**Kick-off: microwave plasma photoresist asher, 200 mm wafers**

Our customers run small and mid-size 200 mm fabs. They need a compact machine that burns photoresist off wafers with a microwave-excited oxygen plasma. Their device wafers are damaged by ions and charging. We plan 100 machines a year.

**Work**
- The operator sets down one open cassette: 25 slots at 6.35 mm pitch, the first 25.4 mm above its base. The machine strips every wafer and returns it to its slot.
- At least 40 wafers an hour, with 1 µm of resist gone in 45 s.
- Wafer temperature adjustable from 120 to 250 °C.
- Nothing touches a wafer's front face. Cassettes are plastic, so wafers go back below 70 °C.

**Room**
- It rolls through a 900 mm clean-room door.
- At most 1250 mm deep and 1650 mm high, including everything that sticks out.
- At most 230 kg, without the vacuum pump.
- The cassette stands 900 to 1200 mm above the floor.

**House services, fixed**
- 208 V, three phases, 30 A.
- Vacuum pump beside the machine, on a KF40 flange.
- Cooling water, 4 l/min at up to 4.8 bar, in 3/8 inch tube.
- Oxygen, forming gas and nitrogen on 1/4 inch face seals.
- Compressed air at 5.5 bar and house vacuum, in 1/4 inch tube.
- Exhaust in 4 inch ducts.

**Safety and service**
- Microwave leakage below 5 mW/cm² at 50 mm.
- Any cover that opens without undoing screws cuts microwave and heater power.
- Emergency stop within the operator's reach. Lockable main switch, its handle at least 0.6 m above the floor (IEC 60204-1).
- Both side covers come off by hand, without tools.

Processes and suppliers are open.

## Design

**Keeping the plasma away from the wafer**

The damage limit comes first. A plasma struck over the wafer would be the shortest machine, but its ions would reach the devices. I burn the plasma elsewhere and let only neutral atoms travel on.

The source could sit on the chamber lid, but I want that place for a heat lamp. The platen is about 2 kg of aluminium. Taking it to 250 °C needs 2 kg × 0.9 kJ/kgK × 230 K = 410 kJ, or nearly 6 minutes at 1200 W, so it can hold a temperature but not chase one. A 200 mm wafer weighs 53 g and needs only about 9.5 kJ, which a 1000 W lamp could supply in 10 s if all its light were absorbed.

So the lamp goes on top and the source hangs under the deck. The atoms climb about 350 mm from the bulb, turn at a right angle into the lid and fall through two baffles, with 30 holes of 6 mm and then 126 of 3 mm. Bulb, riser liner and baffles are quartz, and the baffles also let the lamp's light through.

**Three stations round one robot**

Cassette, robot and chamber in one line would be simplest. With the reaches I need, the chamber's back would lie 854 mm behind the frame's front. Add 293 mm for console and stop button and 117 mm for rear cover and main switch, and the machine is 1264 mm deep, over the limit before the pressure gauge has any room. I turn the chamber so that its door faces the robot diagonally, and put a water-cooled plate in the free front corner.

The wafer centres then lie 436 mm (cassette), 391 mm (chamber) and 419 mm (cooling plate) from the robot's axis. A rigid arm reaching 436 mm would sweep a circle of 872 mm, and the frame is 711 mm long. I use two links of 140 mm. Toothed belts of 2:1 and 1:2 keep the blade radial, so one motor moves the wafer's centre between 42 and 446 mm.

The lift travels 199 mm. At the top, the blade rises 6 mm above the last slot. At the bottom, it sinks 4 mm below the cooling plate's face, in a slot cut for it. A 12 × 4 ball screw drives it, with a brake on the motor because such a screw runs back under load.

The blade is alumina, 2 mm thick. Between wafers there is 6.35 − 0.725 = 5.6 mm, which leaves 1.8 mm above and below. It grips the back by vacuum led through the links.

**The chamber under one atmosphere**

Base, body and lid are milled from 6061. At 100 a year a casting would need patterns, and its pores could leak. The slit is 228 × 37 mm with 10 mm corner radii for the cutter.

The lamp window must not break under vacuum. It is quartz, 260 mm across, resting outside its O-ring on a PTFE seat that starts at 250 mm. As a freely supported plate its stress is 1.19 × 0.101 MPa × (125/19)² = 5.2 MPa at 19 mm thick. I allow 7 MPa; a 15 mm pane would see 8.3 MPa.

The door is a flap on a crank, moved by an air cylinder. At 5.5 bar its 270 N act on a lever of 24.7 mm and press with 117 N at the leaf, 57 mm from the hinge. That only lands the seal. Vacuum then adds 0.101 × 240 × 49 = 1.2 kN. The leaf rocks on its arms so that it lands flat.

The platen stands on a stem whose neck is 18 mm outside and 16 mm inside. At 300 °C it loses 0.167 W/mmK × 53 mm² × 240 K / 16 mm = 133 W to the cooled base. The heater has an inner turn to make that up. Three alumina pins of 4 mm raise the wafer 10.5 mm through 6 mm holes. Hot, the platen carries those holes 85 × 24·10⁻⁶ × 280 = 0.6 mm outward, out of 1 mm clearance; 5 mm holes would have a clearance of only 0.5 mm.

**Microwaves in a closed box**

Magnetron, launcher, isolator and three-stub tuner stand in line on WR284 waveguide and feed a cage of 16 rods round the bulb. The box is bent 5052 sheet. Its vents are holes of 2 and 3 mm, small against the 122 mm wavelength, and conductive gaskets close the cover's seam and the riser's passage. A fan drives an estimated 63 m³/h past the bulb. At 750 W that air warms by about 35 K.

**Frame and covers**

The side covers must come off, so they can't carry load. A welded frame does. It is 6063 square and rectangular tube with 3 mm walls, about 16 kg; the same tubes in steel would weigh 47 kg and take the machine to about 239 kg. The 36 kg generator sits at the bottom. A 10 mm deck carries chamber, robot and cooling plate.

Each side cover hangs on two pins and is held by magnets of 180 N in all. The pump line's bellows pulls with 0.101 × π × 23² = 168 N under vacuum, so the gate valve is bolted to a stay on the frame.

**Making a hundred a year**

I choose processes that need little tooling:
- Tubes are sawn, drilled and TIG welded.
- The front, side and top covers are 1.2 mm steel, the rear ones 1.5 mm aluminium. They are laser cut or punched, bent mostly with an inside radius of one thickness, and powder coated.
- The base's water loop is gun-drilled, since its bores run 185 mm deep at 6 to 6.5 mm diameter.
- The heater is vacuum-brazed between platen and back, and the stem is electron-beam welded on.
- Only the lamp's reflector is spun, in 1 mm aluminium.
- Gas lines are 316L with orbital welds.

I buy the generator, magnetron, isolator, valves except the throttle, flow controllers, motors, bearings, belts, lamps and switchgear.

**Order of assembly**

The frame is welded and gets its castors, then the deck. The chamber is built aside with platen, pins and door, and set down as one unit. Window, lamp and cooling plate follow. The robot's lift goes in from below, its drum and arm from above. Then come applicator and waveguide, pump line, gas box, generator and electrics. Console, pedestal, covers, hoses and leads come last, and the side covers close the machine.

**Check against the brief**

- **Stripping rate and 40 wafers an hour:** to be tested.
- **120 to 250 °C:** the platen is rated for 100 to 300 °C. The wafer's own temperature is to be tested. I estimate about 9 K of unevenness across the platen, the price of a simple two-turn heater.
- **Ions and charging:** the layout is made for it; to be tested on device wafers.
- **Front face untouched:** blade, pins, platen and cooling plate carry the wafer by its back. The blade's 1.8 mm of room in the cassette is to be tested with the arm stretched out, since droop and play use it up.
- **Below 70 °C on return:** to be tested.
- **900 mm door:** met, 768 mm over the side covers' screw heads, and 822 mm at most when the front castors' brake pedals swing outward.
- **Depth and height:** met, 1121 mm from stop button to switch handle, and 1473 mm.
- **230 kg:** my budget is 180 kg dry, but the pieces add up to about 208 kg with wiring. That still meets the limit, with the weighing to come. The castors are a weak spot: on an uneven floor one of them can carry more than half the weight. With the centre of mass an estimated 45 mm off the middle and every castor trailing 30 mm to the other side, that is 208 × (342 + 30 + 45)/684 = 127 kg against 100 kg rated. Before release they must give way to castors rated 150 kg each, enough for the 140 kg that a machine of 230 kg would put on one.
- **Cassette height:** met, 1084 mm.
- **Supply:** met. Heaters draw 2200/208 = 10.6 A and the generator 13 A; the phase they share carries about 21 A.
- **House services:** connections met, except that the pump line's ballast nitrogen comes in by a 1/4 inch tube and not by a face seal. Before release its union in the rear cover must be replaced by a bulkhead fitting with a 1/4 inch face seal. The water runs through all water-cooled parts in series, and at 4 l/min each kilowatt warms it by 3.6 K. That this flow gets through, and that the circuit stays tight at 4.8 bar, isn't shown yet; both are to be tested. The exhaust needs two ducts, one of them for the lamp.
- **Leakage:** to be tested on every machine.
- **Covers:** met. Both side covers, the front door and the service door act through a two-channel relay on two contactors in series. So does the screwed applicator cover.
- **Stop button and main switch:** met. The button is on the cassette pedestal's front; the handle is at 680 mm.
- **Side covers by hand:** to be tested. They need no tool, but they have no handles, and the magnets hold with 180 N. Before release each cover needs two recessed pulls, and the test is to be made with them. The model doesn't have these pulls yet, and it still has the castors rated 100 kg and the ballast nitrogen's tube union.

Other weak spots are the 10 mm of spare reach at the cassette and the door's light first contact, which must seal well enough for pumping to start. Before release the tolerances of nest and arm must be added up against those 10 mm, and pumping must be tried with only the cylinder pressing on the door. If it doesn't start, the cylinder needs a larger bore. Lamp, plasma tube and door seal are wear parts; I expect to change them about twice a year.

design.py (build123d, millimetres) builds the pieces and their assembly, and ends with product, the parts list, where each made piece names the folder of its shop programs. Its other words: bodies: what moves as one, the first standing still; joins: how the copies of a body hold; joints: a tree, each at 0 in the pose drawn; stops: copies that meet at the end of a range; loops: pins that close a linkage; couples: gears, screws, belts and cables; followers: pushed along until they touch; springs: their two ends; order: each copy with the way it comes from, and how far; show: about six seconds of the product at work; planet: wheels on a carrier; yearly: how many are made in a year; spec: the ratings, loads, sizes and flows of such a product; drives: what moves each axis; tools: tool points with their payload; unit: two parts of one bought reducer or screw; harnesses: wires and cables with their ends, holds and runs, cut to length. Part 1 of 13:

FILE: design.py
"""Downstream microwave photoresist asher for 200 mm wafers. The operator stands at -x; x = 0 is the frame's front face."""

from contextlib import contextmanager
from math import acos, asin, atan2, cos, degrees, hypot, pi, radians, sin, sqrt, tan

from build123d import *


def polar(r, angle, about=(0, 0)):
    return about[0] + r * cos(radians(angle)), about[1] + r * sin(radians(angle))


def circle_of(n, r, start=0, about=(0, 0)):
    return [polar(r, start + 360 * k / n, about) for k in range(n)]


def grid(us, vs):
    return [(u, v) for u in us for v in vs]


def corners(w, h, about=(0, 0)):
    return grid((about[0] - w / 2, about[0] + w / 2), (about[1] - h / 2, about[1] + h / 2))


# ======================================================================== Sizes

# Frame
FRAME_L, HALF, BASE_Z, FRAME_TOP, HEIGHT = 711, 356, 138, 1455, 1473
POST, RAIL, TUBE_WALL = 25, 38, 3
POST_L, POST_Y, POST_Z = FRAME_TOP - BASE_Z, HALF - POST / 2, (FRAME_TOP + BASE_Z) / 2
SIDE_L, CROSS_L = FRAME_L - 2 * POST, 2 * (HALF - POST)
BASE_TOP, MID_RAIL_Z, DECK_Z, DECK_T = BASE_Z + RAIL, 844, 983, 10
DECK_TOP = DECK_Z + DECK_T
BEARER_X = (420, 597)
TRIM_X, TRIM_T, TRIM_SCREWS = (-4, 24), 1.5, grid([8], (-642, -214, 214, 642))
HOUSING_SCREW_Z, FRONT_SCREW_Z = (-600, -300, 0), (300, 600)  # from the posts' middle
REAR_SCREW_Z = (200, 470, 700, 930, 1000, 1215, 1415)
OUTRIGGER_L, OUTRIGGER_W, PLUG_L, PLUG_SUNK = 233, 20, 30, 5  # the plug's fillet weld lies inside the post
OUTRIGGER_Y = HALF - POST + OUTRIGGER_W / 2
FLOOR_SCREW_X = (-170, -40)
RACK_X, RACK_Y, RACK_GAP, RACK_H = 322, -86, 440, 230
RACK_L, RACK_TOP = FRAME_L - RACK_X, BASE_TOP + RACK_H + 2 * POST
RACK_SIDES = (RACK_Y - (RACK_GAP + POST) / 2, RACK_Y + (RACK_GAP + POST) / 2)  # 19 inch rack: holes 465 apart
RACK_SCREW_Z, RACK_BEAM_X = (40, 186), (452, 587)
SHELF_T, SHELF_L, SHELF_LIP, SHELF_APRON = 2, 425, 28, 524

# Castors
WHEEL_D, WHEEL_W, CASTOR_H, CASTOR_TRAIL, CASTOR_HEAD = 65, 28, 90, 30, 58
LEG_L, LEG_STUD, FRONT_CASTOR_X = BASE_Z - CASTOR_H, 28, -208
CASTORS = [(FRONT_CASTOR_X, -OUTRIGGER_Y, 110), (FRONT_CASTOR_X, OUTRIGGER_Y, 110), (FRAME_L - POST / 2, -POST_Y, 165), (FRAME_L - POST / 2, POST_Y, 165)]  # x, y, way of trail

# Covers
SKIN, COVER_T, BULKHEAD_T, BRACKET_T, RETURN = 1.2, 1.5, 2, 2, 22
WIDTH, PANEL_X0 = 762, 13
PANEL_W, PANEL_H, PANEL_D, PANEL_X = FRAME_L, HEIGHT - BASE_Z, WIDTH / 2 - HALF - TRIM_T, FRAME_L / 2 + PANEL_X0
CATCH_X, HANGER_X, TOP_SCREW_X = (-228, 228), (-280, 280), (-150, 150)  # from the side panel's middle
CATCH_SCREWS, CATCH_MAGNETS, STRIKE_Z = grid((-24, 24), [0]), grid((-9, 9), [0]), 13
TOP_H, CLEAT_L = HEIGHT - FRAME_TOP, 360
PANEL_HOLES = grid([-268], (279, 359)) + grid([-278], (60, 139))
STIFFENER_W, STIFFENER_D, STIFFENER_T, STIFFENER_Z = 150, 14, 0.8, (50, 1280)
FRONT_D, FRONT_Z, PORT_Y, PORT_H, PORT_RETURN = 25, 1060, (47, 312), 243, 14
STOP_AT, STOP_STEM, STOP_TRAVEL = (290, 130), 18.04, 5  # on the pedestal's front
HOUSING_X, HOUSING_TOP, TRAY_H = -OUTRIGGER_L, 850, 8
HOUSING_H = HOUSING_TOP - BASE_Z
HOUSING_HOLES = grid((-104, -13), (611, 700)) + grid((-222, -197, -169), [652])
LOUVRE_L, LOUVRE_W, LOUVRE_H, LOUVRES = 50, 9, 3, grid((-174, -60), [42 + 15 * k for k in range(6)])
TRAY_SCREW_X = (-200, -40)
DOOR_X, DOOR_D, HINGE_OUT = -251, 16, 5
HINGE_AT, HINGE_Z, LATCH_AT, LATCH_GRIP = (-234, HALF + HINGE_OUT), (220, 710), (-315, 400), HOUSING_X + SKIN - DOOR_X
DESK_X, DESK_Z, DESK_H, DESK_SPLIT = -254, HOUSING_TOP + TRAY_H, 200, 59
SLOPE, CONSOLE_RIDGE, CONSOLE_NOSE_R = 30, -21, 14
CONSOLE_LINE = [(-BULKHEAD_T, DESK_H), (CONSOLE_RIDGE, DESK_H), (DESK_X, DESK_H - (CONSOLE_RIDGE - DESK_X) * tan(radians(SLOPE)), CONSOLE_NOSE_R), (DESK_X, 0), (HOUSING_X - 1, 0)]
PEDESTAL_H, PEDESTAL_BEVEL = 206, 14
PEDESTAL_LINE = [(-BULKHEAD_T, PEDESTAL_H), (DESK_X + PEDESTAL_BEVEL, PEDESTAL_H), (DESK_X, PEDESTAL_H - PEDESTAL_BEVEL * tan(radians(SLOPE))), (DESK_X, 0), (HOUSING_X - 1, 0)]
CONSOLE_Y, PEDESTAL_Y = (-HALF, DESK_SPLIT - 1), (DESK_SPLIT + 1, HALF)
CHEEK_SCREWS = grid([36], (40, 170))
PULL_AT, PULL_RIM, PULL_BODY = (-105, 53), (125, 46), (100, 37)
ON_SLOPE = Pos(CONSOLE_RIDGE, 0, DESK_H) * Rot(0, -SLOPE, 0)
KEY_AT, DISPLAY_AT, DISPLAY_CUT, DISPLAY_STUDS = (-17, -325), (-135, -125), (170, 240), corners(184, 254)
DUCT_AT, DUCT_D = (26, 700), 100

# Cassette nest
ROBOT_Y, CASSETTE_X = 180, -125
NEST_L, NEST_W, NEST_T, NEST_GAP = 170, 238, 15, 5  # a 200 mm cassette stands 234 wide
NEST_SCREWS, NEST_GUIDE_SCREWS, NEST_GUIDE_Y, BAR_STOP_SCREWS, BAR_STOP_X = grid([-60], (-104, 104)) + grid([60], (-70, 70)), grid([0], (-20, 20)), 94, grid([0], (-18, 18)), (-9.5, 9.5)
NEST_GUIDE_X, NEST_GUIDE_H, NEST_GUIDE_SHIFT, NEST_SWITCH_AT = 46, 10, 1, (0, 45)

# Rear connections
EXHAUST_AT, EXHAUST_D, COLLAR_L, COLLAR_WALL = (272, 860), 101.6, 40, 2
HOOD_X, HOOD_Y, HOOD_Z = 604, (186, 328), (795, 925)  # inside the collar; its open side faces the applicator's outlet across a gap, through which the cabinet's air is drawn
SPIGOT_D, SPIGOT_L, HOOD_SPIGOT_AT, EXHAUST_SWITCH_AT = 32, 30, (650, 225), (655, 290)
MAINS_AT, SERVICE_Y, WATER_Z, AIR_Z = (288, 680), (215, 285), 330, 400  # the main switch stands 0.6 m or more over the floor (IEC 60204-1), above the water unions
MAIN_SWITCH, MAIN_SWITCH_SCREWS, SUPPLY_ENTRY, TERMINAL_SPACE = (100, 125, 85), corners(76, 80), (40, 0), 55
WATER_UNIONS = grid(SERVICE_Y, [WATER_Z])
AIR_UNIONS = grid(SERVICE_Y, [AIR_Z]) + [(-150, 850)]  # control air, house vacuum, ballast nitrogen
RECORDER_AT = (-235, 1002)  # socket for a chart recorder

# Service door behind the applicator
HATCH_Y, HATCH_Z, HATCH_LAP, LATCH_LAP, SERVICE_SWING = (-106, 185), (590, 949), 5, 20, 109.5
SERVICE_X, SERVICE_DOOR_Y, SERVICE_DOOR_Z = FRAME_L + LATCH_GRIP, (HATCH_Y[0] - LATCH_LAP, HATCH_Y[1] + HATCH_LAP), (HATCH_Z[0] - HATCH_LAP, HATCH_Z[1] + HATCH_LAP)
SERVICE_HINGE_AT, SERVICE_HINGE_Z, SERVICE_LATCH_AT = (FRAME_L + COVER_T + HINGE_OUT, SERVICE_DOOR_Y[1] + HINGE_OUT), (620, 860), (HATCH_Y[0] + 20, 820)
SERVICE_BUFFERS = grid([HATCH_Y[0] - LATCH_LAP / 2], (690, 920))

# Process chamber. Its own +x points through the door at the robot.
CHAMBER_AT, CHAMBER_TURN, CHAMBER_HALF = (535, -140), 125, 152.5
FRONT_CUT, REAR_CUT, PLATE_CUT = 12, 76, 36  # legs of the cut corners
FACE_HOLE_EDGE, FACE_HOLE_DEEP = 15, 8  # M4, beside the rear corners
FOOT_D, FOOT_H, FEET = 68, 21, corners(198, 198)
BASE_T, BODY_H, LID_H = 22, 80, 93
CHAMBER_Z = DECK_TOP + FOOT_H + BASE_T
CHAMBER = Pos(*CHAMBER_AT, CHAMBER_Z) * Rot(0, 0, CHAMBER_TURN)  # on the base's top
BORE, SUMP, BODY_RING = 240, 8, 250
BASE_BOLTS, LID_BOLTS, LID_BOLT_SINK = circle_of(8, 141, 22.5), grid([125], (-132, 132)) + grid([-125], (-65, 65)), 45
SLIT_W, SLIT_H, SLIT_Z = 228, 37, 46  # slit 200 low, 222 x 32, clear between the milled corners
PLATEN_D, PLATEN_TOP, PLATEN_T, PLATEN_BACK, HEATER_D, HEATER_TAIL = 206, 34, 16, 6, 6.5, 24
PROBES, PROBE_L, PROBE_DEEP = [polar(6.3, angle) for angle in (90, 180)], 90, 10  # one controls, one trips the cut-out
PROBE_POSTS, PROBE_POST_H, PROBE_PLATE_T = [polar(35, angle) for angle in (-65, -25)], 25, 3
PROBE_SPRING_D, PROBE_WIRE, PROBE_SPRING_L, PROBE_SPRING_FREE = 5, 0.6, 11, 15
HEATER_R, HEATER_ARCS, HEATER_BEND = (20, 70), (240, 325), 12  # the inner turn makes up what the stem draws off
STEM_BORE, STEM_FLANGE, PLATEN_KEY_AT, PLATEN_KEY_DEEP = 16, 56, (24, 0), 9
PIN_D, PIN_HOLE = 4, 6  # at 300 C the platen carries its holes 0.6 outward
PIN_R, PIN_START, PIN_LIFT, LIFT_R, SPIDER_Z, SPIDER_T = 85, 60, 12, 65, -6, 4
PIN_SUNK = 1.5  # the ground tips lie so far under the platen's face when the piston is on its stop
PIN_L, WAFER_LIFT = PLATEN_TOP - PIN_SUNK - SPIDER_Z, PIN_LIFT - PIN_SUNK
PINS, LIFT_AT = circle_of(3, PIN_R, PIN_START), polar(LIFT_R, PIN_START)
LIFT_BORE, LIFT_BELLOWS_D, LIFT_BELLOWS_FREE, LIFT_STUD, LIFT_SWITCHES = 9, 20, 50, 10, [(-6, -34), (6, -34 + PIN_LIFT)]
LIFT_SPANNER_GAP, LIFT_CAP_FLATS = 5, 17  # cap and piston rod each take a spanner, so that the bellows is never twisted
LIFT_FLANGE_T, LIFT_BELLOWS_L, LIFT_CAP_T, LIFT_PLATE_T, LIFT_POSTS, LIFT_CYLINDER_SCREWS = 8, 45, 8, 6, grid([0], (-26, 26)), [(-11, -11), (11, 11)]
PUMP_OFFSET, PUMP_BORE, PUMP_FLANGE_T, PUMP_SCREWS = 70, 35, 8, corners(45, 45)
PUMP_PORT = Rot(0, 0, -CHAMBER_TURN) * Pos(0, -PUMP_OFFSET, 0)
SENSE_AT = (459, -200)  # floor port for the pressure switches
SENSE_PORT = CHAMBER.inverse() * Pos(*SENSE_AT, CHAMBER_Z)
LEDGE_D, LEDGE_T, PLENUM_D, BAFFLE_T, BAFFLE_GAP = 220, 6, 232, 4, 12
WINDOW_D, WINDOW_T, WINDOW_RING, CUSHION_T, WINDOW_SEAT_T = 260, 19, 240, 1, 0.5
CLAMP_RING_D, CLAMP_RING_H, LIGHT_D = 280, 22, 228
CLAMP_RING_BORE, CLAMP_LIP_D, CLAMP_LIP_H = WINDOW_D + 1, 265, 2  # the ring's lip centres it on the lid, and with it window and seat
LIP_GROOVE, LIP_GROOVE_DEEP = (CLAMP_RING_BORE - 0.4, CLAMP_LIP_D + 2.5), CLAMP_LIP_H + 0.5
INLET_AT, INLET_Z, INLET_SCREWS = (70, -180), 56, corners(48, 28)  # the plasma tube's axis, and its port over the lid's underside
INLET_BLOCK_Z, RISER_SPIGOT, RISER_THREAD, RISER_PITCH = (-32, 23), 14, 34, 1.5
INLET_BACK, INLET_SINK = -23, 15
SIGHT_AT, GAUGE_PORT_Z, LID_WATER = (20, 46), 49, grid((0, -50), [19])
SIGHT_D, SIGHT_T, SIGHT_FLOAT, SIGHT_RING = 25, 3, 0.3, (14, 2.5)  # the quartz floats between two O-rings, clear of the metal on both faces
PIPE_D, PIPE_PITCH = 9.73, 0.907  # G 1/8
BASE_WATER_D, BASE_WATER_Z, BASE_WATER_X, BASE_WATER_Y = (6, 6.5), -14, (-28, 112), 28  # three drillings make a loop round the stem
BASE_WATER_DEEP = (CHAMBER_HALF + BASE_WATER_Y + 4.5, CHAMBER_HALF - BASE_WATER_X[0] + 4.5)
BASE_PORTS, BASE_PLUG, BASE_THERMOSTAT_AT = grid(BASE_WATER_X, [BASE_WATER_Z]), [(BASE_WATER_Y, BASE_WATER_Z)], (30, -55)
TUBE_INSERT, INSERT_BORE = 6.3, 5.4  # keeps a soft water tube round under its ferrule
WATER_TUBE, AIR_TUBE, TUBE_SOCKET, HOSE_TAIL_L, THROTTLED_L, LIFT_PORTS = 9.53, 6.35, 14, 20, 16, grid([0], (-41, -6))  # 3/8 and 1/4 inch

# Chamber door
FLAP_AXIS, FLAP_T, FLAP_W, FLAP_H, FLAP_SWING = (165, -BASE_T / 2), 12, 256, 62, 90
FLAP_FACE, FLAP_Z = CHAMBER_HALF - FLAP_AXIS[0], SLIT_Z - FLAP_AXIS[1]
EAR_Y, ARM_Y, ARM_W, ARM_SCREW_Z = (108, 124), 100, 14, (FLAP_Z - 8, FLAP_Z + 8)
ROCKER, ARM_BACK, WAVE_H = (2, 0.5), 8, 1  # the leaf rocks on a ridge of each arm, and lands flat on its ring
DOOR_TRACK, DOVETAIL, DOVETAIL_MOUTH = (SLIT_W + 12, SLIT_H + 12, 16), (6, 60), 3.1  # the groove's floor and flanks hold a cord of 3.5
DOVETAIL_ENTRY_D = DOVETAIL[0] + 0.5
DOVETAIL_ENTRY = ((DOOR_TRACK[0] + DOVETAIL_ENTRY_D - DOVETAIL_MOUTH) / 2 + 0.1, 0)  # the cutter's way in, on the air side
CRANK = polar(35, FLAP_SWING / 2)
RAM_SHUT, RAM_EYE_W, RAM_SHOULDER = 160, 12, 12.5  # air cylinder 25 x 50, pin to pin
RAM_BORE, RAM_BARREL, RAM_CAPS, RAM_ROD, RAM_PORTS, RAM_BRACKET_T = 25, 26.5, 28, 10, (16, 104), 16
RAM_OPEN, RAM_Y = RAM_SHUT + 2 * CRANK[1], ARM_Y - ARM_W / 2 - RAM_SHOULDER / 2
RAM_DROP = DECK_Z - (CHAMBER_Z + FLAP_AXIS[1] + CRANK[1] - RAM_OPEN)
RAM_BRACKET_SCREWS, RAM_SWITCHES = grid((-38, 38), [RAM_BRACKET_T / 2]), [(37, -60), (86, -120)]

# Lamp
LAMP_PLATE_T, LAMP_BOLTS = 12, circle_of(4, 148, 45)
LAMP_POSTS, LAMP_SPACER_D, LAMP_SPACER_H, LAMP_POST_AF, LAMP_POST_H, SHIELD_T = [(135, 112), (135, -112), (-135, 112), (-70, -135)], 24, 47, 19, 135, 3
DOME_R, DOME_H, DOME_RIM, DOME_NECK, DOME_T, DOME_SCREWS = 120, 88, 135, 30, 1, circle_of(4, 129)
LAMP_HOUSE, LAMP_HOUSE_H, LAMP_HOUSE_SCREWS = 190, 152, corners(208, 120)
LAMP_INLET_AT, LAMP_INLET_SCREWS, SOCKET_SCREWS, SOCKET_H, THERMOSTAT_AT = (0, 85), grid((-29, 29), [0]), grid((-17, 17), [0]), 60, (-11, 27)
LAMP_FAN_AT, LAMP_EXHAUST_AT, LAMP_EARTH_AT = (0, 77), (-135, 1372), (86, 18)
LAMP_VENT, LAMP_VENTS = (6, 70), grid(range(-77, 78, 11), [80])  # slots in the far wall
SHIELD_CLEAR_D = 200  # the fan draws air up between dome and shield
BLOWER_HOLES, BLOWER_T, GUARD_WIRE = corners(105, 105), 38, 1.6  # fans of 120

# Endpoint detector and pressure gauge
EOP_W, EOP_H, EOP_D, EOP_LID, EOP_WALL, EOP_FLOOR = 120, 94, 53, 4, 2, 6
BAND_FILTER, FILTER_SEAT = (12.5, 3.5), 4
EOP_LID_SCREWS, EOP_SCREWS, EOP_BOARD_SCREWS = corners(110, 84), corners(40, 40), corners(76, 56)
GAUGE_OUT, GAUGE_VALVE_Z, GAUGE_VALVE_L, GAUGE_VALVE_BODY, GAUGE_LEAD_AT = 38, 157, 92, 22, polar(40, 180 - CHAMBER_TURN)
GAUGE_VALVE_SCREWS, GAUGE_STAY_SCREWS = [(-5, 7), (5, -7)], grid([-13], (151, 164))

# Cooling station. Its own +x points at the robot.
COOL_AT, COOL_D, COOL_T, COOL_BASE_T, COOL_POST_H, COOL_POST_AF, COOL_STUD = (145, -205), 210, 25, 10, 45, 22, 11
COOL_POSTS, COOL_BASE_SCREWS = circle_of(3, 84, 60), [(-50, 8), (-5, -62)]
COOL_PORTS, COOL_SENSOR_TURN, COOL_FLAT = (246, 33), 113, 103
COOL_SENSOR_SCREWS, COOL_SENSOR_R, COOL_SENSOR_H, COOL_ARM_SCREW = grid((-6, 6), [10]), 27, 50, (-45, 0)

# Deck
DECK_X, DECK_HALF, DECK_NOTCH, DECK_SCREWS = (38, 683), 352, (655, -270), grid((BEARER_X[0], BEARER_X[1]), (-315, 315))
BEARER_HOLES, SPANNER_HOLE = [(0, y) for _, y in DECK_SCREWS[:2]], 16  # the nuts lie inside the tube
DECK_WELL_D, DECK_VENT_D, DECK_VENT_PITCH = 208, 12, 22
DECK_HOSES = [(572, 260), (525, 225)]  # to and from the chamber's base

# Wafer robot. It stands where the chamber's axis crosses the cassette's
CHAMBER_REACH = (ROBOT_Y - CHAMBER_AT[1]) / sin(radians(CHAMBER_TURN))
ROBOT_AT = polar(CHAMBER_REACH, CHAMBER_TURN, CHAMBER_AT)
ROBOT = Pos(*ROBOT_AT, 0)
CASSETTE_REACH, COOL_REACH = ROBOT_AT[0] - CASSETTE_X, hypot(ROBOT_AT[0] - COOL_AT[0], ROBOT_AT[1] - COOL_AT[1])
COOL_TURN = degrees(atan2(ROBOT_AT[1] - COOL_AT[1], ROBOT_AT[0] - COOL_AT[0]))
COOLER = Pos(*COOL_AT, DECK_TOP) * Rot(0, 0, COOL_TURN)
LIFT_RANGE, TURN_RANGE, REACH_RANGE = (-12, 187), (-10, 180), (-22, 76)
SPINE_X, SPINE_Y, SPINE_T, SPINE_Z = (-30, 90), 110, 20, 620
SPINE_L, SPINE_SCREWS = DECK_Z - SPINE_Z, grid((-18, 30, 78), [SPINE_Y + SPINE_T / 2])
GUIDE_L, GUIDE_Z, GUIDE_H, GUIDE_SCREWS = 310, 2, 16, grid([0], range(15, 300, 40))  # miniature rail 15
BLOCK_Z, BLOCK_SCREWS = (23, 78), corners(25, 20)
SADDLE_W, SADDLE_T, SADDLE_H = 60, 12, 100
SADDLE_SCREWS = grid((-22, 0, 22), [SPINE_Y - GUIDE_H - SADDLE_T / 2])
SCREW_AT, SCREW_LEAD, SCREW_L, BALL_NUT_SCREWS, OIL_HOLE = (62, 82), 4, 330, circle_of(4, 16, 45), [(0, -5)]  # ball screw 12 x 4
ROBOT_FOOT_T, SUPPORT_SCREWS, MOTOR_DROP, COUPLING_SCREWS = 16, circle_of(4, 21), 50, grid([0], (-10, 10))
CARRIAGE_Z, CARRIAGE_H, CARRIAGE_ARM_T = 737, 46, 6
TURN_TEETH, TURN_PITCH, TURN_SPAN, TAKE_UP = (96, 16), 3, 125, 1.5  # both belt motors shift in slots to tension their belts
TURN_LIP, TURN_CAP_T, TURN_CAP_SCREWS, TURN_SHOULDERS, TURN_SEAT = 3, 3, circle_of(4, 32.5, 45), (36, 49), 55.01  # H7
SPINDLE_NECK, SPINDLE_FLANGE, SPINDLE_SCREWS = 4, 8, circle_of(4, 24, 45)
DRUM_D, DRUM_WALL, DRUM_SEAT, DRUM_END, DRUM_TOP, DRUM_HUB = 170, 2, 167.5, 12, 1028, 32
DRUM_Z = CARRIAGE_Z + CARRIAGE_H + SPINDLE_NECK + SPINDLE_FLANGE
PILLARS, PILLAR_L = circle_of(3, 70, 60), DRUM_TOP - DRUM_Z - 2 * DRUM_END
REACH_TEETH, ARM_PITCH, REACH_SPAN, REACH_DROP, REACH_SCREW_SUNK = (80, 20), 2, 52, 44, 3
REACH_MOTOR_SCREWS = [polar(31 / sqrt(2), angle, (REACH_SPAN, 0)) for angle in (-90, 0, 90)]
LINK, LINK_TEETH, LINK_BIG, LINK_SMALL, LINK_H, LINK_FLOOR, LINK_GAP = 140, (80, 40), 62, 40, 20, 9, 1
UPPER_COVER_T, FORE_COVER_T, ARM_BELT_W = 3, 2.5, 6
LINK_SCREWS, HUB_SCREWS, SUN_SCREWS, WRIST_SCREWS = grid((52, 76, 100), [0]), circle_of(3, 9, 60), circle_of(3, 19), circle_of(3, 11.5, 60)
ISLAND, UPPER_ISLAND_X, SEAT_Z, POST_HEAD_Z = (82, 10), 75, LINK_FLOOR + 1, (0.8, 2)
IDLER_AT, IDLER_D, IDLER_FLANGE, IDLER_W = (LINK / 2, 14.5), 10, 13, 8  # one on each strand: together they tension the belt, against each other they true the blade
ECCENTRIC_D, ECCENTRIC_HEAD, ECCENTRIC_WAIST, ECCENTRIC_SLOT, THROW, LOCK_Z = 8, 10, 7.4, (1.2, 1.5), 1, LINK_FLOOR / 2
ECCENTRICS = grid([IDLER_AT[0] - THROW], (-IDLER_AT[1], IDLER_AT[1]))
SUN_H, SUN_SCREW_Z, ELBOW_PULLEY_H, ELBOW_LIP, WRIST_PULLEY_H, PULLEY_HUB = 19, 9.5, 8, 1, 13, 7
BELTS = {2: (0.254, 1.2, 0.75, 0.63), 3: (0.381, 1.9, 1.25, 1.2)}  # GT2 and HTD 3M: pitch line over the tips, groove, its depth, belt's back
FOLD = -10
WRIST_T, BLADE_T, BLADE_W, BLADE_X, WAFER_X, BLADE_SCREWS = 3, 2, 50, (58, 210), 190, grid([72], (-14, 14))
CLAMP_PAD_T, BLADE_CLAMP, CLAMP_SINK, BLADE_LID_T, BLADE_CUP = 0.5, (18, 44, 8), 1.5, 0.4, 26
SUCTION_D, SUCTION_DEEP, SUCTION_SEAL, DROP_X, FOIL_W, FOIL_T, NIPPLE_H = 2.5, 0.8, (3, 1.5), 40, 7, 0.1, 2.8  # the blade's vacuum runs through the links
BLADE_PORT = [(BLADE_SCREWS[0][0], 0)]
STOP_PIN_D, STOP_PIN_L, PIN_GRIP, BUFFER_D, BUFFER_H, FLAG_H, FLAG_GAP, HOME_SWITCH_L = 6, 24, 0.02, 12, 6, 3, 0.8, 40
STOP_GAP, SADDLE_Z = (STOP_PIN_D + BUFFER_D) / 2, CARRIAGE_Z - SADDLE_H - SPINE_Z
LIFT_FLAG_AT = (23, 50)  # on the saddle's back
BUMPER_D, BUMPER_STUD, LOW_BUMPER_AT, HIGH_BUMPER_AT = 16, 7, (15, 88), (75, 95)  # on the foot, under the saddle; on the carriage, under the deck
LOW_BUMPER_H, HIGH_BUMPER_H = SADDLE_Z + LIFT_RANGE[0], DECK_Z - CARRIAGE_Z - CARRIAGE_H - LIFT_RANGE[1]
LIFT_SWITCH_AT = (LIFT_FLAG_AT[0], SADDLE_Z + LIFT_FLAG_AT[1] + LIFT_RANGE[0])
TURN_PIN, TURN_SWITCH = (37, 210), (62, 100)  # radius and angle
TURN_BUFFERS = [polar(TURN_PIN[0], TURN_PIN[1] + end + way * 2 * degrees(asin(STOP_GAP / 2 / TURN_PIN[0]))) for end, way in zip(TURN_RANGE, (-1, 1))]
TURN_FLAG_AT, TURN_SWITCH_WEB = polar(TURN_SWITCH[0], TURN_SWITCH[1] - TURN_RANGE[0]), 14


def beside_upper_arm(r, reach, side, gap):
    """The place on the drum's top, at this radius, that lies so far from the arm's flank."""
    flank = acos((LINK_BIG - LINK_SMALL) / 2 / LINK) - acos((LINK_BIG / 2 + gap) / r)
    return polar(r, 90 + FOLD + reach + side * degrees(flank))


REACH_BUFFERS = [beside_upper_arm(45, end, side, BUFFER_D / 2) for end, side in zip(REACH_RANGE, (-1, 1))]
REACH_SWITCH_AT = beside_upper_arm(68, REACH_RANGE[0], -1, -3)
VACUUM_VALVE_AT, VACUUM_VALVE_SCREWS = (60, 130), grid([0], (-20, 20))  # on the spine's back
BEARINGS = {688: (8, 10.6, 16, 5), 6802: (15, 17.9, 24, 5), 6006: (30, 38, 55, 13)}  # bore, inner ring, outside, width
SEAT_GRIP = 0.012  # N7
MOTORS = {11: (28, 51, 23, 22, 5, 20, 2.5), 17: (42.3, 48, 31, 22, 5, 24, 3), 23: (56.4, 56, 47.14, 38.1, 8, 21, 5)}  # square, length, holes, pilot, shaft, its length, screw
TURN_MOTOR_SCREWS = corners(MOTORS[23][2], MOTORS[23][2], (-TURN_SPAN, 0))

# Applicator. Its origin is on the plasma tube's axis, on the floor.
TUBE_AT = tuple((CHAMBER * Pos(*INLET_AT)).position)[:2]
BOX_Z, BOX_X, BOX_Y, BOX_H, BOX_RIM, BOX_SEAL_W, BOX_SEAL_T = 615, (-135, 63), (-64, 141), 308.5, 20, 9, 1
APPLICATOR = Pos(*TUBE_AT, BOX_Z)
APPLICATOR_HANGERS = [(-110, 20), (-110, 120), (30, 120), (30, -48)]
RIM_SCREW = 14.5
RIM_SIDE_SCREWS, RIM_END_SCREWS = grid((BOX_Y[0] - RIM_SCREW, BOX_Y[1] + RIM_SCREW), (66, 147, 228, 300)), (-10, 87)
BULB_D, BULB_Z, NECK_D, NECK_Z, STEM_D, STEM_Z, GLASS_T = 53, (77, 205), 22, (235, 375), 6.35, (8, 54), 1.5
FEED_PLATE, FEED_PLATE_T, FEED_TURN, FEED_SCREWS, FEED_TIP = 62, 2, -10, corners(44, 44), -25
GUIDE_AXIS, CAGE_H, CAGE_RING, CAGE_RING_T, CAGE_RODS, CAGE_ROD_R, CAGE_ROD_D, CAGE_SEAT = 149, 53, (56, 73), 4.5, 16, 32.5, 4, 3.7
STRAP, STRAP_T, STRAP_GAP, COUPLING_T = (76, 92), 2.5, 5, 3
RISER_D, RISER_Z, COLLAR_H, COLLAR_SCREWS = 42, 262, 10, circle_of(3, 33.5)
BACK_VENT, FLOOR_VENT, VENT_HOLE, VENT_PITCH = (62, (87, 52)), (34, (-71, 3)), 2, 3.2
OUTLET_HOLE, OUTLET_PITCH, BULB_FAN_T, BOX_THERMOSTAT_AT = 3, 4.5, 38, (-20, 295)
OUTLET_HOLES = grid([-30 + OUTLET_PITCH * k for k in range(19)], [193 + OUTLET_PITCH * k for k in range(24)])  # the air crosses bulb and neck on its way to the hood
BACKING_SCREWS, PHOTOCELL_SCREWS = grid([-29], (-44, 44)) + grid([53], (-25, 25)) + [(55, 0)], grid([-124], (-16, 34)) + grid((-107, -88), [25])
PATCH, BOND_AT, BACK_SCREWS = (34, 98), (-125, 197), grid((-4, 35), [198])
BACKING_T, RIDGE_T, FAN_SEAT_T, FAN_SCREWS = 3, 6, 8, corners(71.5, 71.5)
UV_AT, UV_SCREWS, IGNITER_SCREWS = (-32, 115), grid([0], (-9, 9)), [(-68, 38), (-75, 10)]

# Waveguide WR284
GUIDE_Y, GUIDE_W, GUIDE_HIGH, GUIDE_WALL, GUIDE_FLANGE, GUIDE_FLANGE_T = 6, 76, 38, 2, (114, 76), 8
GUIDE_BOLTS, TOOTHED_T = grid((-32.5, 0, 32.5), (-30, 30)) + grid((-49, 49), (-15, 15)), 0.5
TUNER_L, STUBS, STUB_BLOCK_T, ISOLATOR_L, LAUNCHER_L, SHORT_T, ANTENNA_X = 150, grid((-28, 0, 28), [0]), 10, 100, 100, 8, 28
MAGNETRON_SEAT_T, MAGNETRON_SCREWS, SHORT_SCREWS = 10, corners(36, 106), grid((-15, 15), [0])
MAGNETRON_PLATE, MESH_T = 120, 0.5  # the tube's mesh ring is pressed onto the guide's own wall, and 27.5 of its antenna stands in the guide
SHORT_X = BOX_X[0] - COVER_T - TUNER_L - ISOLATOR_L - LAUNCHER_L
LAUNCHER_HANGER_SCREWS = grid([SHORT_X - SHORT_T - 16], (GUIDE_Y - 15, GUIDE_Y + 15))

# Gas box
GAS_X, GAS_Y, GAS_W, GAS_H = (275, 685), -218.5, 213, 237.5
GAS_SEAM = 25
GAS_SPIGOT_AT = (660, 50)  # air enters by the far end's holes and sweeps every fitting
GAS_WINDOW_AT, GAS_WINDOW, GAS_WINDOW_SCREWS = (485, 119), (325, 139), corners(276, 164)
GAS_FOOT_Y, GAS_FOOT_H, GAS_PANEL_T, GAS_LID_SCREWS = (-80, 80), 20, 3, grid([11], (-70, 70))
SEAL_D, SEAL_PITCH, SEAL_T, GAS_BORE, GAS_TUBE, GAS_BEND, GLAND_L, SHORT_GLAND_L, MALE_L = 14.29, 1.411, 0.7, 4.6, 6.35, 13, 28, 15, 15.7  # face seal 1/4
STICK_Y, MFC_X, MFC_L, MFC_AXIS, MFC_SCREWS = (-57, -19, 19, 57), 572, 124, 12.7, [(-34.5, -9), (34.5, 9)]  # MFC foot
FILTER_L, UNION_L, GAS_VALVE_L = 84, 18, 57
MFC_FOOT, MFC_FOOT_SCREWS, MFC_HEAD_SUNK = (100, 37, 6), [(-45, 13.5), (45, -13.5)], 3.5
WELD_CUBE, WELD_LEG = 8, 10.4  # miniature butt-weld fittings 1/4
STICK_Z = RACK_TOP + COVER_T + GAS_FOOT_H + GAS_PANEL_T + MFC_FOOT[2] + MFC_AXIS
UNION_X = MFC_X - MFC_L / 2 - SEAL_T - UNION_L / 2
GAS_VALVE_X = UNION_X - UNION_L / 2 - SEAL_T - GAS_VALVE_L / 2
MANIFOLD_X = GAS_VALVE_X - GAS_VALVE_L / 2 - SEAL_T - SHORT_GLAND_L - WELD_LEG
GAS_OUT, FEED_DROP_Y, ISLAND_SCREWS = (495, 50, 648), GAS_W / 2 + 33, grid((-70, 94), [185])  # the outlet is a face seal inside the box
ISLAND_VALVES, ISLAND_SUPPLY_Y = range(-54, 67, 12), 80
VENT_Y, SLOW_Z, FAST_Z, VENT_VALVE_L, VENT_TEE_X = GAS_Y - 86, 552, 612, 44, 624  # the nitrogen lines behind the window
VENT_LOOP_X, PURGE_Z = 660, 678
VENT_X = MANIFOLD_X + FAST_Z - SLOW_Z - WELD_LEG + SHORT_GLAND_L + SEAL_T + GAS_VALVE_L / 2  # the slow valve lies one vent link from its tee

# Pump line, KF40
KF_D, KF_RECESS, KF_WEB, KF_TUBE = 55, 41.2, 3.9, 38.1
PUMP_X, PUMP_Y, PUMP_Z = CHAMBER_AT[0], CHAMBER_AT[1] - PUMP_OFFSET, 737
ELBOW_LEG, GATE_L, GATE_STROKE, THROTTLE_L, THROTTLE_BODY, THROTTLE_SQUARE, THROTTLE_SCREW, STUB_L = 65, 51, 48, 57, 29, 70, 56, 52
THROTTLE_X = FRAME_L - THROTTLE_BODY / 2
TEE_L = THROTTLE_X - THROTTLE_L / 2 - PUMP_X - ELBOW_LEG - 2 * KF_WEB
THROTTLE_POSTS, THROTTLE_POST_H, THROTTLE_PLATE_T = grid([0], (-27, 27)), 25, 2
GATE_LUG_T, GATE_LUG_SCREWS, VALVE_STAY, BYPASS_AT = 12, grid((-72, -48), [3]), (20, 25), (-14, 62)
GATE_SOCKET = (-145, -12, -53)  # of the gate valve's position switches
BALLAST_PORT, BALLAST_NEEDLE_L = (28, 48), 36  # the ballast valve's inlet
SENSE_BOX, SENSE_BOX_AT, SENSE_BOX_SCREWS, CONNECTOR_L = (46, 36, 58), (449, -262, 833), grid([-24], (-10, 10)), 22

# Electrics, as (y, z) on the bulkhead
DIN_Z, DIN_Y = 300, (-57, 333)
DIN_SCREWS, BLOWER_SCREWS = grid((DIN_Y[0] + 10, DIN_Y[1] - 10), [DIN_Z]), [(DUCT_AT[0] + y, DUCT_AT[1] + z) for y, z in BLOWER_HOLES]
SUPPLY_AT, CONTROLLER_AT, FILTER_AT, DRIVES_AT = (-218, 300), (-195, 720), (-165, 560), grid((120, 175, 230, 285), [480])
SUPPLY_HOLES, CONTROLLER_HOLES, FILTER_HOLES, DRIVE_HOLES = corners(150, 50), grid((-107, 0, 107), (-72, 72)) + grid((-107, 107), [0]), grid((-52, 52), [0]), grid([0], (-56, 56))
SUPPLY_SCREWS, CONTROLLER_SCREWS, FILTER_SCREWS, DRIVE_SCREWS = ([(y + u, z + v) for y, z in ats for u, v in pattern] for ats, pattern in (([SUPPLY_AT], SUPPLY_HOLES), ([CONTROLLER_AT], CONTROLLER_HOLES), ([FILTER_AT], FILTER_HOLES), (DRIVES_AT, DRIVE_HOLES)))
SUPPLY_TERMINAL_Y, SUPPLY_PITCH, SUPPLY_TERMINALS = 99, 7.5, [(-22, 3), (6, 2), (25, 2)]  # mains, drives, board: middle and poles
GROMMET_D, EARTH_AT, TRAY_HOLES = 32, (-20, 230), grid([-60], (-250, 250))
STRAP_STUD_AT, DOOR_STUD_AT = (250, 690), (315, 260)  # the front door's earth strap
GROMMETS = {"chamber leads": (-280, 450), "switch leads": (-295, 520), "motors": (50, 430), "console": (-250, 905), "pedestal": (250, 905), "deck": (-150, 825), "robot": (-58, 790), "gas": (-255, 590), "microwave": (-125, 614), "filter": (-70, 400), "feeders": (130, 198), "mains": (284, 200)}
DIN_DEVICES = {"Main breaker": (53.4, 85, 73.5, 3), "Branch breaker": (35.6, 85, 73.5, 2), "Contactor": (45, 85, 102.5, 4), "Terminal row": (74, 48, 44, 12), "Safety relay": (22.5, 85, 112, 4), "Drive protector": (12.5, 80, 80, 2)}  # width, height, depth, poles
WIRE_ENTRY = 0.45  # of a device's depth
RELAY_BOX_AT, FLOW_SWITCH_AT, FLOW_PORTS = (350, -270), (170, -285), grid([0], (-78, -48))  # under the deck
RELAY_BOX_SCREWS, FLOW_SWITCH_SCREWS = grid([RELAY_BOX_AT[0]], (RELAY_BOX_AT[1] - 48, RELAY_BOX_AT[1] + 48)), grid((FLOW_SWITCH_AT[0] - 18, FLOW_SWITCH_AT[0] + 18), [FLOW_SWITCH_AT[1]])
SWITCH_REACH, LONG_REACH, PANEL_SWITCH_X, DOOR_SWITCH_Y, PLUNGER_RANGE = 14, 52, 48, -250, (-1, 3)
GUARD_SENSOR_Z, GUARD_MAGNET_T = (-40, -6), 4  # from the inner face of the cover
COVER_SWITCH_AT = (TUBE_AT[1] + BOX_Y[0] - COVER_T - LONG_REACH, BOX_Z + GUIDE_AXIS)
REAR_SWITCH_AT = (COVER_SWITCH_AT[0], 870)  # the service door's
GENERATOR_W, GENERATOR_H, GENERATOR_D = 432, 221.5, 380  # 19 inch, 5 units
GENERATOR_HATCH = [(-364, 83), (-200, 83), (-200, 120), (-192, 120), (-192, 196), (-364, 196)]
GENERATOR_SCREWS = grid([-196], (81, 102, 144, 177)) + grid((-320, -265), [76])
GENERATOR_TRIMMERS = grid((-141, -56), [141]) + grid((-123, -110, -89), [131]) + grid((-123, -96, -64), [119]) + grid((-110, -84), [108])
GASES, DRIVEN, VALVES = ("OXYGEN", "FORMING", "NITROGEN"), ("LIFT", "TURN", "REACH", "THROTTLE"), [f"VALVE{k}" for k in range(1, 12)]
CONTROLLER_SOCKETS = {  # family, place, turn, nets from pin 1 on
    "J1": ("pluggable 5.08", (-86, -64), 0, ["+24V_IN", "GND"]),
    "J2": ("JST XH", (88, 64), 0, ["+24V", "GND", "WAFER"]),
    "J3": ("JST XH", (70, 64), 0, ["+24V", "GND", "TX", "RX"]),
    "J4": ("JST XH", (52, 64), 0, ["+24V", "GND", "CASSETTE"]),
    "J5": ("JST XA", (35, 64), 0, ["LAMP_COOL", "GND", "SAFE"]),  # the safety relay's lead has a series of its own, and fits no other socket
    "J6": ("JST XH", (16, 64), 0, ["+24V_AUX", "GND", "+24V_AUX", "GND"]),
    "J7": ("JST XH", (103, 20), 90, [net for switch in ("PINS_DOWN", "PINS_UP", "DOOR_SHUT", "DOOR_OPEN") for net in ("+24V", switch)]),
    "J8": ("JST XH", (-52, 64), 0, ["PLATEN_SET", "LAMP_SET", "GND", "+24V", "WATER"]),
    "J9": ("pluggable 3.81", (-82, 64), 0, ["TC_PLUS", "TC_MINUS"]),
    "J10": ("JST XH", (88, -64), 0, ["+24V", "GND", "ENDPOINT", "GND"]),
    "J11": ("JST XH", (70, -64), 0, ["+24V", "GND", "PRESSURE", "GND"]),
    "J12": ("JST XH", (54, -64), 0, ["+24V", "LAMP_COOL"]),
    "J13": ("JST XH", (27, -64), 0, ["SAFE", *VALVES, "GND"]),
    "J14": ("JST XH", (-25, -64), 0, [net for gas in GASES for net in ("+24V_AUX", "GND", gas + "_SET", gas)]),
    "J15": ("JST XH", (-59, -64), 0, ["POWER_ON", "POWER_SET", "GND", "+5V", "PLASMA", "+24V_AUX", "GND"]),
    "J16": ("JST XH", (-103, -34), 90, [net for axis in DRIVEN for net in (axis + "_STEP", axis + "_DIR", "GND")]),
    "J17": ("JST XH", (-103, 30), 90, [net for axis in DRIVEN[:3] for net in ("+24V", "GND", axis + "_HOME")] + ["+24V", "GND", "SUCTION", "HELD", "SAFE", "BRAKE"]),
    "J18": ("JST XH", (103, -13), 90, ["+24V", "GATE_OPEN", "+24V", "GATE_SHUT"]),
    "J19": ("JST XH", (103, -28), 90, ["+24V", "ATMOSPHERE"]),
    "J20": ("JST XH", (103, -40), 90, ["+24V", "VACUUM"]),
}
ENDPOINT_SOCKETS = {"J1": ("JST XH", (-14, 20), 90, ["+24V", "GND", "ENDPOINT", "GND"]), "J2": ("JST XH", (-14, -22), 90, ["RECORDER", "GND"])}
TIE_Z, TIE_X = (200, 275, 365, 460, 560, 640, 715, 780), (125, 210, 295, 375, 460, 545, 620)

# ======================================================================== Features

CUT = Mode.SUBTRACT
CENTRE = [(0, 0)]
AXES = {"x": Vector(1, 0, 0), "y": Vector(0, 1, 0), "z": Vector(0, 0, 1)}
PITCH = {2: 0.4, 2.5: 0.45, 3: 0.5, 4: 0.7, 5: 0.8, 6: 1, 8: 1.25, 10: 1.5, 12: 1.75}
CLEAR = {2: 2.4, 2.5: 2.9, 3: 3.4, 4: 4.5, 5: 5.5, 6: 6.6, 8: 9}
CAP_HEAD = {2.5: 4.5, 3: 5.5, 4: 7, 5: 8.5, 6: 10, 8: 13}
COUNTERBORE = {3: 6.5, 4: 8, 5: 10, 6: 11, 8: 15}
PAN_HEAD = {2: (4, 1.6), 3: (5.6, 2.4), 4: (8, 3.1), 5: (9.5, 3.7)}
NUT = {3: (5.5, 2.4), 4: (7, 3.2), 5: (8, 4.7), 12: (18, 6)}
CLINCH = {3: (4.2, 6.3, 1.5), 4: (5.4, 7.9, 2)}  # shank, body, height
RIVET_NUT_D, RIVET_NUT_HEAD = 6, 7  # M4
GROOVE = {1.5: (2, 1.15), 2.5: (3.3, 1.9), 3.5: (4.6, 2.7)}  # width and depth for each cord: a squeeze of 23%


def plane(axis, level):
    """The sketch plane square to an axis. Its points are (y, z), (x, z) or (x, y)."""
    return {"x": Plane.YZ.offset(level), "y": Plane.XZ.offset(-level), "z": Plane.XY.offset(level)}[axis]


def sign(way):
    return -1 if way[0] == "-" else 1


def rod(d, a, b, at=CENTRE, axis="z", mode=Mode.ADD):
    """Circles, extruded from a to b along the axis."""
    with BuildSketch(plane(axis, a)) as circles:
        with Locations(*at):
            Circle(d / 2)
    extrude(circles.sketch, b - a, dir=AXES[axis], mode=mode)


def holes(d, a, b, at=CENTRE, axis="z"):
    rod(d, a, b, at, axis, CUT)


def counterbores(m, a, b, at, axis="z", deep=None):
    """Clearance holes for cap screws, their heads sunk at a."""
    holes(CLEAR[m], a, b, at, axis)
    holes(COUNTERBORE[m], a, a + (deep or m + 0.5) * (1 if b > a else -1), at, axis)


def tube_socket(mouth, way, at=CENTRE):
    """The socket of a water fitting that opens that way, with the insert that goes into the tube."""
    axis, floor = way[1], mouth - sign(way) * TUBE_SOCKET
    rod(WATER_TUBE, floor - sign(way), floor, at, axis)
    holes(WATER_TUBE, floor, mouth, at, axis)
    rod(TUBE_INSERT, floor, mouth, at, axis)
    holes(INSERT_BORE, floor - sign(way), mouth, at, axis)


def countersinks(m, top, bottom, at):
    with Locations(*[(x, y, top) for x, y in at]):
        CounterSinkHole(CLEAR[m] / 2, 1.12 * m, top - bottom, 90)

def rivet_nut_holes(face, level, at):
    """Through the tube's wall that looks that way, countersunk for the nut's head."""
    with Locations(*[Plane(point(face[1], level, *p), z_dir=AXES[face[1]] * sign(face)) for p in at]):
        CounterSinkHole(RIVET_NUT_D / 2, RIVET_NUT_HEAD / 2, TUBE_WALL, 90)


def slab(w, h, a, b, at=CENTRE, axis="z", r=0, mode=Mode.ADD, turn=0):
    """Rectangles with corners of radius r, extruded from a to b."""
    with BuildSketch(plane(axis, a)) as rectangles:
        with Locations(*at):
            RectangleRounded(w, h, r, turn) if r else Rectangle(w, h, turn)
    extrude(rectangles.sketch, b - a, dir=AXES[axis], mode=mode)


def slots(wide, play, a, b, at=CENTRE):
    """Slots along x, in which a screw can be shifted so far each way."""
    with BuildSketch(Plane.XY.offset(a)) as shapes:
        with Locations(*at):
            SlotCenterToCenter(2 * play, wide)
    extrude(shapes.sketch, b - a, dir=AXES["z"], mode=CUT)


def block(x0, x1, y0, y1, z0, z1, mode=Mode.ADD):
    slab(abs(x1 - x0), abs(y1 - y0), z0, z1, [((x0 + x1) / 2, (y0 + y1) / 2)], mode=mode)


def hexagon(flats, a, b, at=CENTRE, axis="z", mode=Mode.ADD):
    with BuildSketch(plane(axis, a)) as hexagons:
        with Locations(*at):
            RegularPolygon(flats / 2, 6, major_radius=False)
    extrude(hexagons.sketch, b - a, dir=AXES[axis], mode=mode)


def spanner_flats(across, a, b):
    slab(2 * across, across, a, b, grid([0], (-across, across)), mode=CUT)


def outline(points, on):
    """A polygon; a third number rounds that corner."""
    with BuildSketch(on) as shape:
        Polygon(*[p[:2] for p in points], align=None)
        for p in points:
            if len(p) > 2 and p[2]:
                fillet(shape.vertices().sort_by_distance((p[0], p[1], 0))[0], p[2])
    return shape.sketch


def prism(points, a, b, axis="z", mode=Mode.ADD):
    extrude(outline(points, plane(axis, a)), b - a, dir=AXES[axis], mode=mode)


def turned(profile, axis="z", through=(0, 0, 0), mode=Mode.ADD):
    """A profile of (radius, length[, corner radius]) revolved about the axis."""
    on = {"z": Plane.XZ, "x": Plane.YX, "y": Plane.XY}[axis]
    revolve(outline(profile, Plane(through, on.x_dir, on.z_dir)), Axis(through, AXES[axis]), mode=mode)


def ring_groove(bore, cord, level, face="+z", through=(0, 0, 0)):
    """The groove of an O-ring in a face; vacuum draws the ring onto its inner wall."""
    wide, deep = GROOVE[cord]
    floor = level - sign(face) * deep
    turned([(bore / 2, level), (bore / 2, floor), (bore / 2 + wide, floor), (bore / 2 + wide, level)], face[1], through, CUT)


def lobe(d0, d1, span, a, b, mode=Mode.ADD):
    """Two circles, at the origin and at x = span, joined by their tangents: a link or a belt."""
    lean = degrees(acos((d0 - d1) / 2 / span))
    (x0, y0), (x1, y1) = polar(d0 / 2, lean), polar(d1 / 2, lean, (span, 0))
    with BuildSketch(Plane.XY.offset(a)) as shape:
        with BuildLine():
            ThreePointArc((x0, y0), (-d0 / 2, 0), (x0, -y0))
            Line((x0, -y0), (x1, -y1))
            ThreePointArc((x1, -y1), (span + d1 / 2, 0), (x1, y1))
            Line((x1, y1), (x0, y0))
        make_face()
    extrude(shape.sketch, b - a, dir=AXES["z"], mode=mode)


def faces_of(line, t):
    """Both faces of a folded sheet that lies to the left of a line. The inside radius is t, or a corner's third number."""
    ways = [(Vector(*q[:2]) - Vector(*p[:2])).normalized() for p, q in zip(line, line[1:])]
    right, left = [], []
    for p, u, v in zip(line, ways[:1] + ways, ways + ways[-1:]):
        shift = Vector(-u.Y - v.Y, u.X + v.X) * (t / (1 + u.dot(v)))
        r, turn = p[2] if len(p) > 2 else t, round(u.cross(v).Z, 6)
        right.append((p[0], p[1], turn and (r + t if turn > 0 else r)))
        left.append((p[0] + shift.X, p[1] + shift.Y, turn and (r if turn > 0 else r + t)))
    return right, left


def folded(line, t, a, b, axis="z"):
    """Sheet folded along a line, from a to b wide."""
    right, left = faces_of(line, t)
    prism(right + left[::-1], a, b, axis)


def flange(rises, side, edge, a, b, t, high, back=0, ends=0):
    """Folds up one edge of a sheet whose outer face lies at 0, from a to b. back: a return, inward or (negative) outward. ends: the wall runs on to close a corner."""
    run = next(k for k in "xyz" if k not in rises + side)
    up, out, swap = sign(rises), sign(side), rises[1] < side[1]

    def section(points):
        return [(up * w, edge - out * u) if swap else (edge - out * u, up * w) for u, w in points]

    prism(section([(0, 0), (2 * t, 0), (2 * t, t), (0, t)]), a - 2 * t, b + 2 * t, run, CUT)
    line = section([(3 * t, 0), (0, 0)] + ([(0, high - t), (back, high - t)] if back < 0 else [(0, high), (back, high)] if back else [(0, high)]))
    folded(line if (up * out > 0) != swap else line[::-1], t, a, b, run)
    if ends:
        top = high - 2 * t * bool(back)
        prism(section([(0, 2 * t), (t, 2 * t), (t, top), (0, top)]), a - ends, b + ends, run)


def pan(rises, us, vs, t, high, backs=None):
    """A sheet with four folded edges and closed corners."""
    first, second = [k for k in "xyz" if k != rises[1]]
    slab(us[1] - us[0], vs[1] - vs[0], 0, sign(rises) * t, [(sum(us) / 2, sum(vs) / 2)], rises[1])
    for axis, edges, (a, b), ends in ((first, us, vs, 2 * t), (second, vs, us, t - 0.2)):
        for side, edge in zip(("-" + axis, "+" + axis), edges):
            flange(rises, side, edge, a + 2 * t, b - 2 * t, t, high, (backs or {}).get(side, 0), ends)


def perforation(d, pitch, about):
    """The staggered holes of a round vent."""
    n = int(d / pitch)
    field = [((i + j % 2 / 2) * pitch, j * pitch * sqrt(3) / 2) for i in range(-n, n) for j in range(-n, n)]
    return [(about[0] + u, about[1] + v) for u, v in field if hypot(u, v) <= d / 2]


# ======================================================================== The list of pieces

PIECES = {}
STEEL, ALU, ALU_SHEET, ALU_TUBE, PLATE = "steel DC01", "aluminium 6061-T6", "aluminium 5052-H32", "aluminium 6063-T6", "aluminium tooling plate"
STAINLESS, PURE, QUARTZ, ALUMINA = "stainless steel 304", "stainless steel 316L", "quartz glass", "ceramic Al2O3"
WHITE, BROWN, BLACK, BRIGHT, ANODISED = "#e4e4de paint", "#7a6c6a paint", "#18181c paint", "aluminium", "#1c1c22 anodised"


def made(name, material, finish, **more):
    PIECES[name] = {"folder": name.lower().replace(" ", "_"), "material": material, "finish": finish, **more}
    return lambda make: make


def bought(name, sold_as, finish, grams, material=None, **more):
    PIECES[name] = {"bought": sold_as, "finish": finish, "grams": grams, **({"material": material} if material else {}), **more}
    return lambda make: make


def point(axis, level, u, v):
    return {"x": (level, u, v), "y": (u, level, v), "z": (u, v, level)}[axis]


def tapped(d, a, b, at=CENTRE, axis="z", pitch=None, male=False):
    return [{"male": male, "d": d, "pitch": pitch or PITCH[d], "from": point(axis, a, *p), "to": point(axis, b, *p)} for p in at]


def threaded(d, a, b, at=CENTRE, axis="z", pitch=None):
    return tapped(d, a, b, at, axis, pitch, True)


# ======================================================================== Standard parts


def shank(m, length):
    return [(0, -length), (0.39 * m, -length), (m / 2, 0.12 * m - length)]


def stud_end(m, root, tip):
    """The profile of a turned stud, from its relief at the shoulder to the axis at its tip."""
    way, core = 1 if tip > root else -1, round(m / 2 - 0.75 * PITCH[m], 1)
    start = root + way * max(2, round(2 * PITCH[m]))
    return [(core, root), (core, start), (m / 2, start), (m / 2, tip - way * (m / 2 - core)), (core, tip), (0, tip)]


def make_cap_screw(m, length):
    r = CAP_HEAD[m] / 2
    with BuildPart() as screw:
        turned(shank(m, length) + [(m / 2, 0), (r, 0), (r, 0.9 * m), (0.9 * r, m), (0, m)])
        hexagon(0.8 * m, 0.45 * m, m, mode=CUT)
    return screw.part


def make_pan_screw(m, length):
    d, h = PAN_HEAD[m]
    with BuildPart() as screw:
        turned(shank(m, length) + [(m / 2, 0), (d / 2, 0), (d / 2, h, 0.55 * h), (0, h)])
        slab(0.55 * d, 0.12 * d, 0.4 * h, h, mode=CUT)
        slab(0.12 * d, 0.55 * d, 0.4 * h, h, mode=CUT)
    return screw.part


def make_flat_screw(m, length):
    with BuildPart() as screw:
        turned(shank(m, length) + [(m / 2, -0.62 * m), (1.12 * m, 0), (0, 0)])
        hexagon(0.63 * m, -0.44 * m, 0, mode=CUT)
    return screw.part
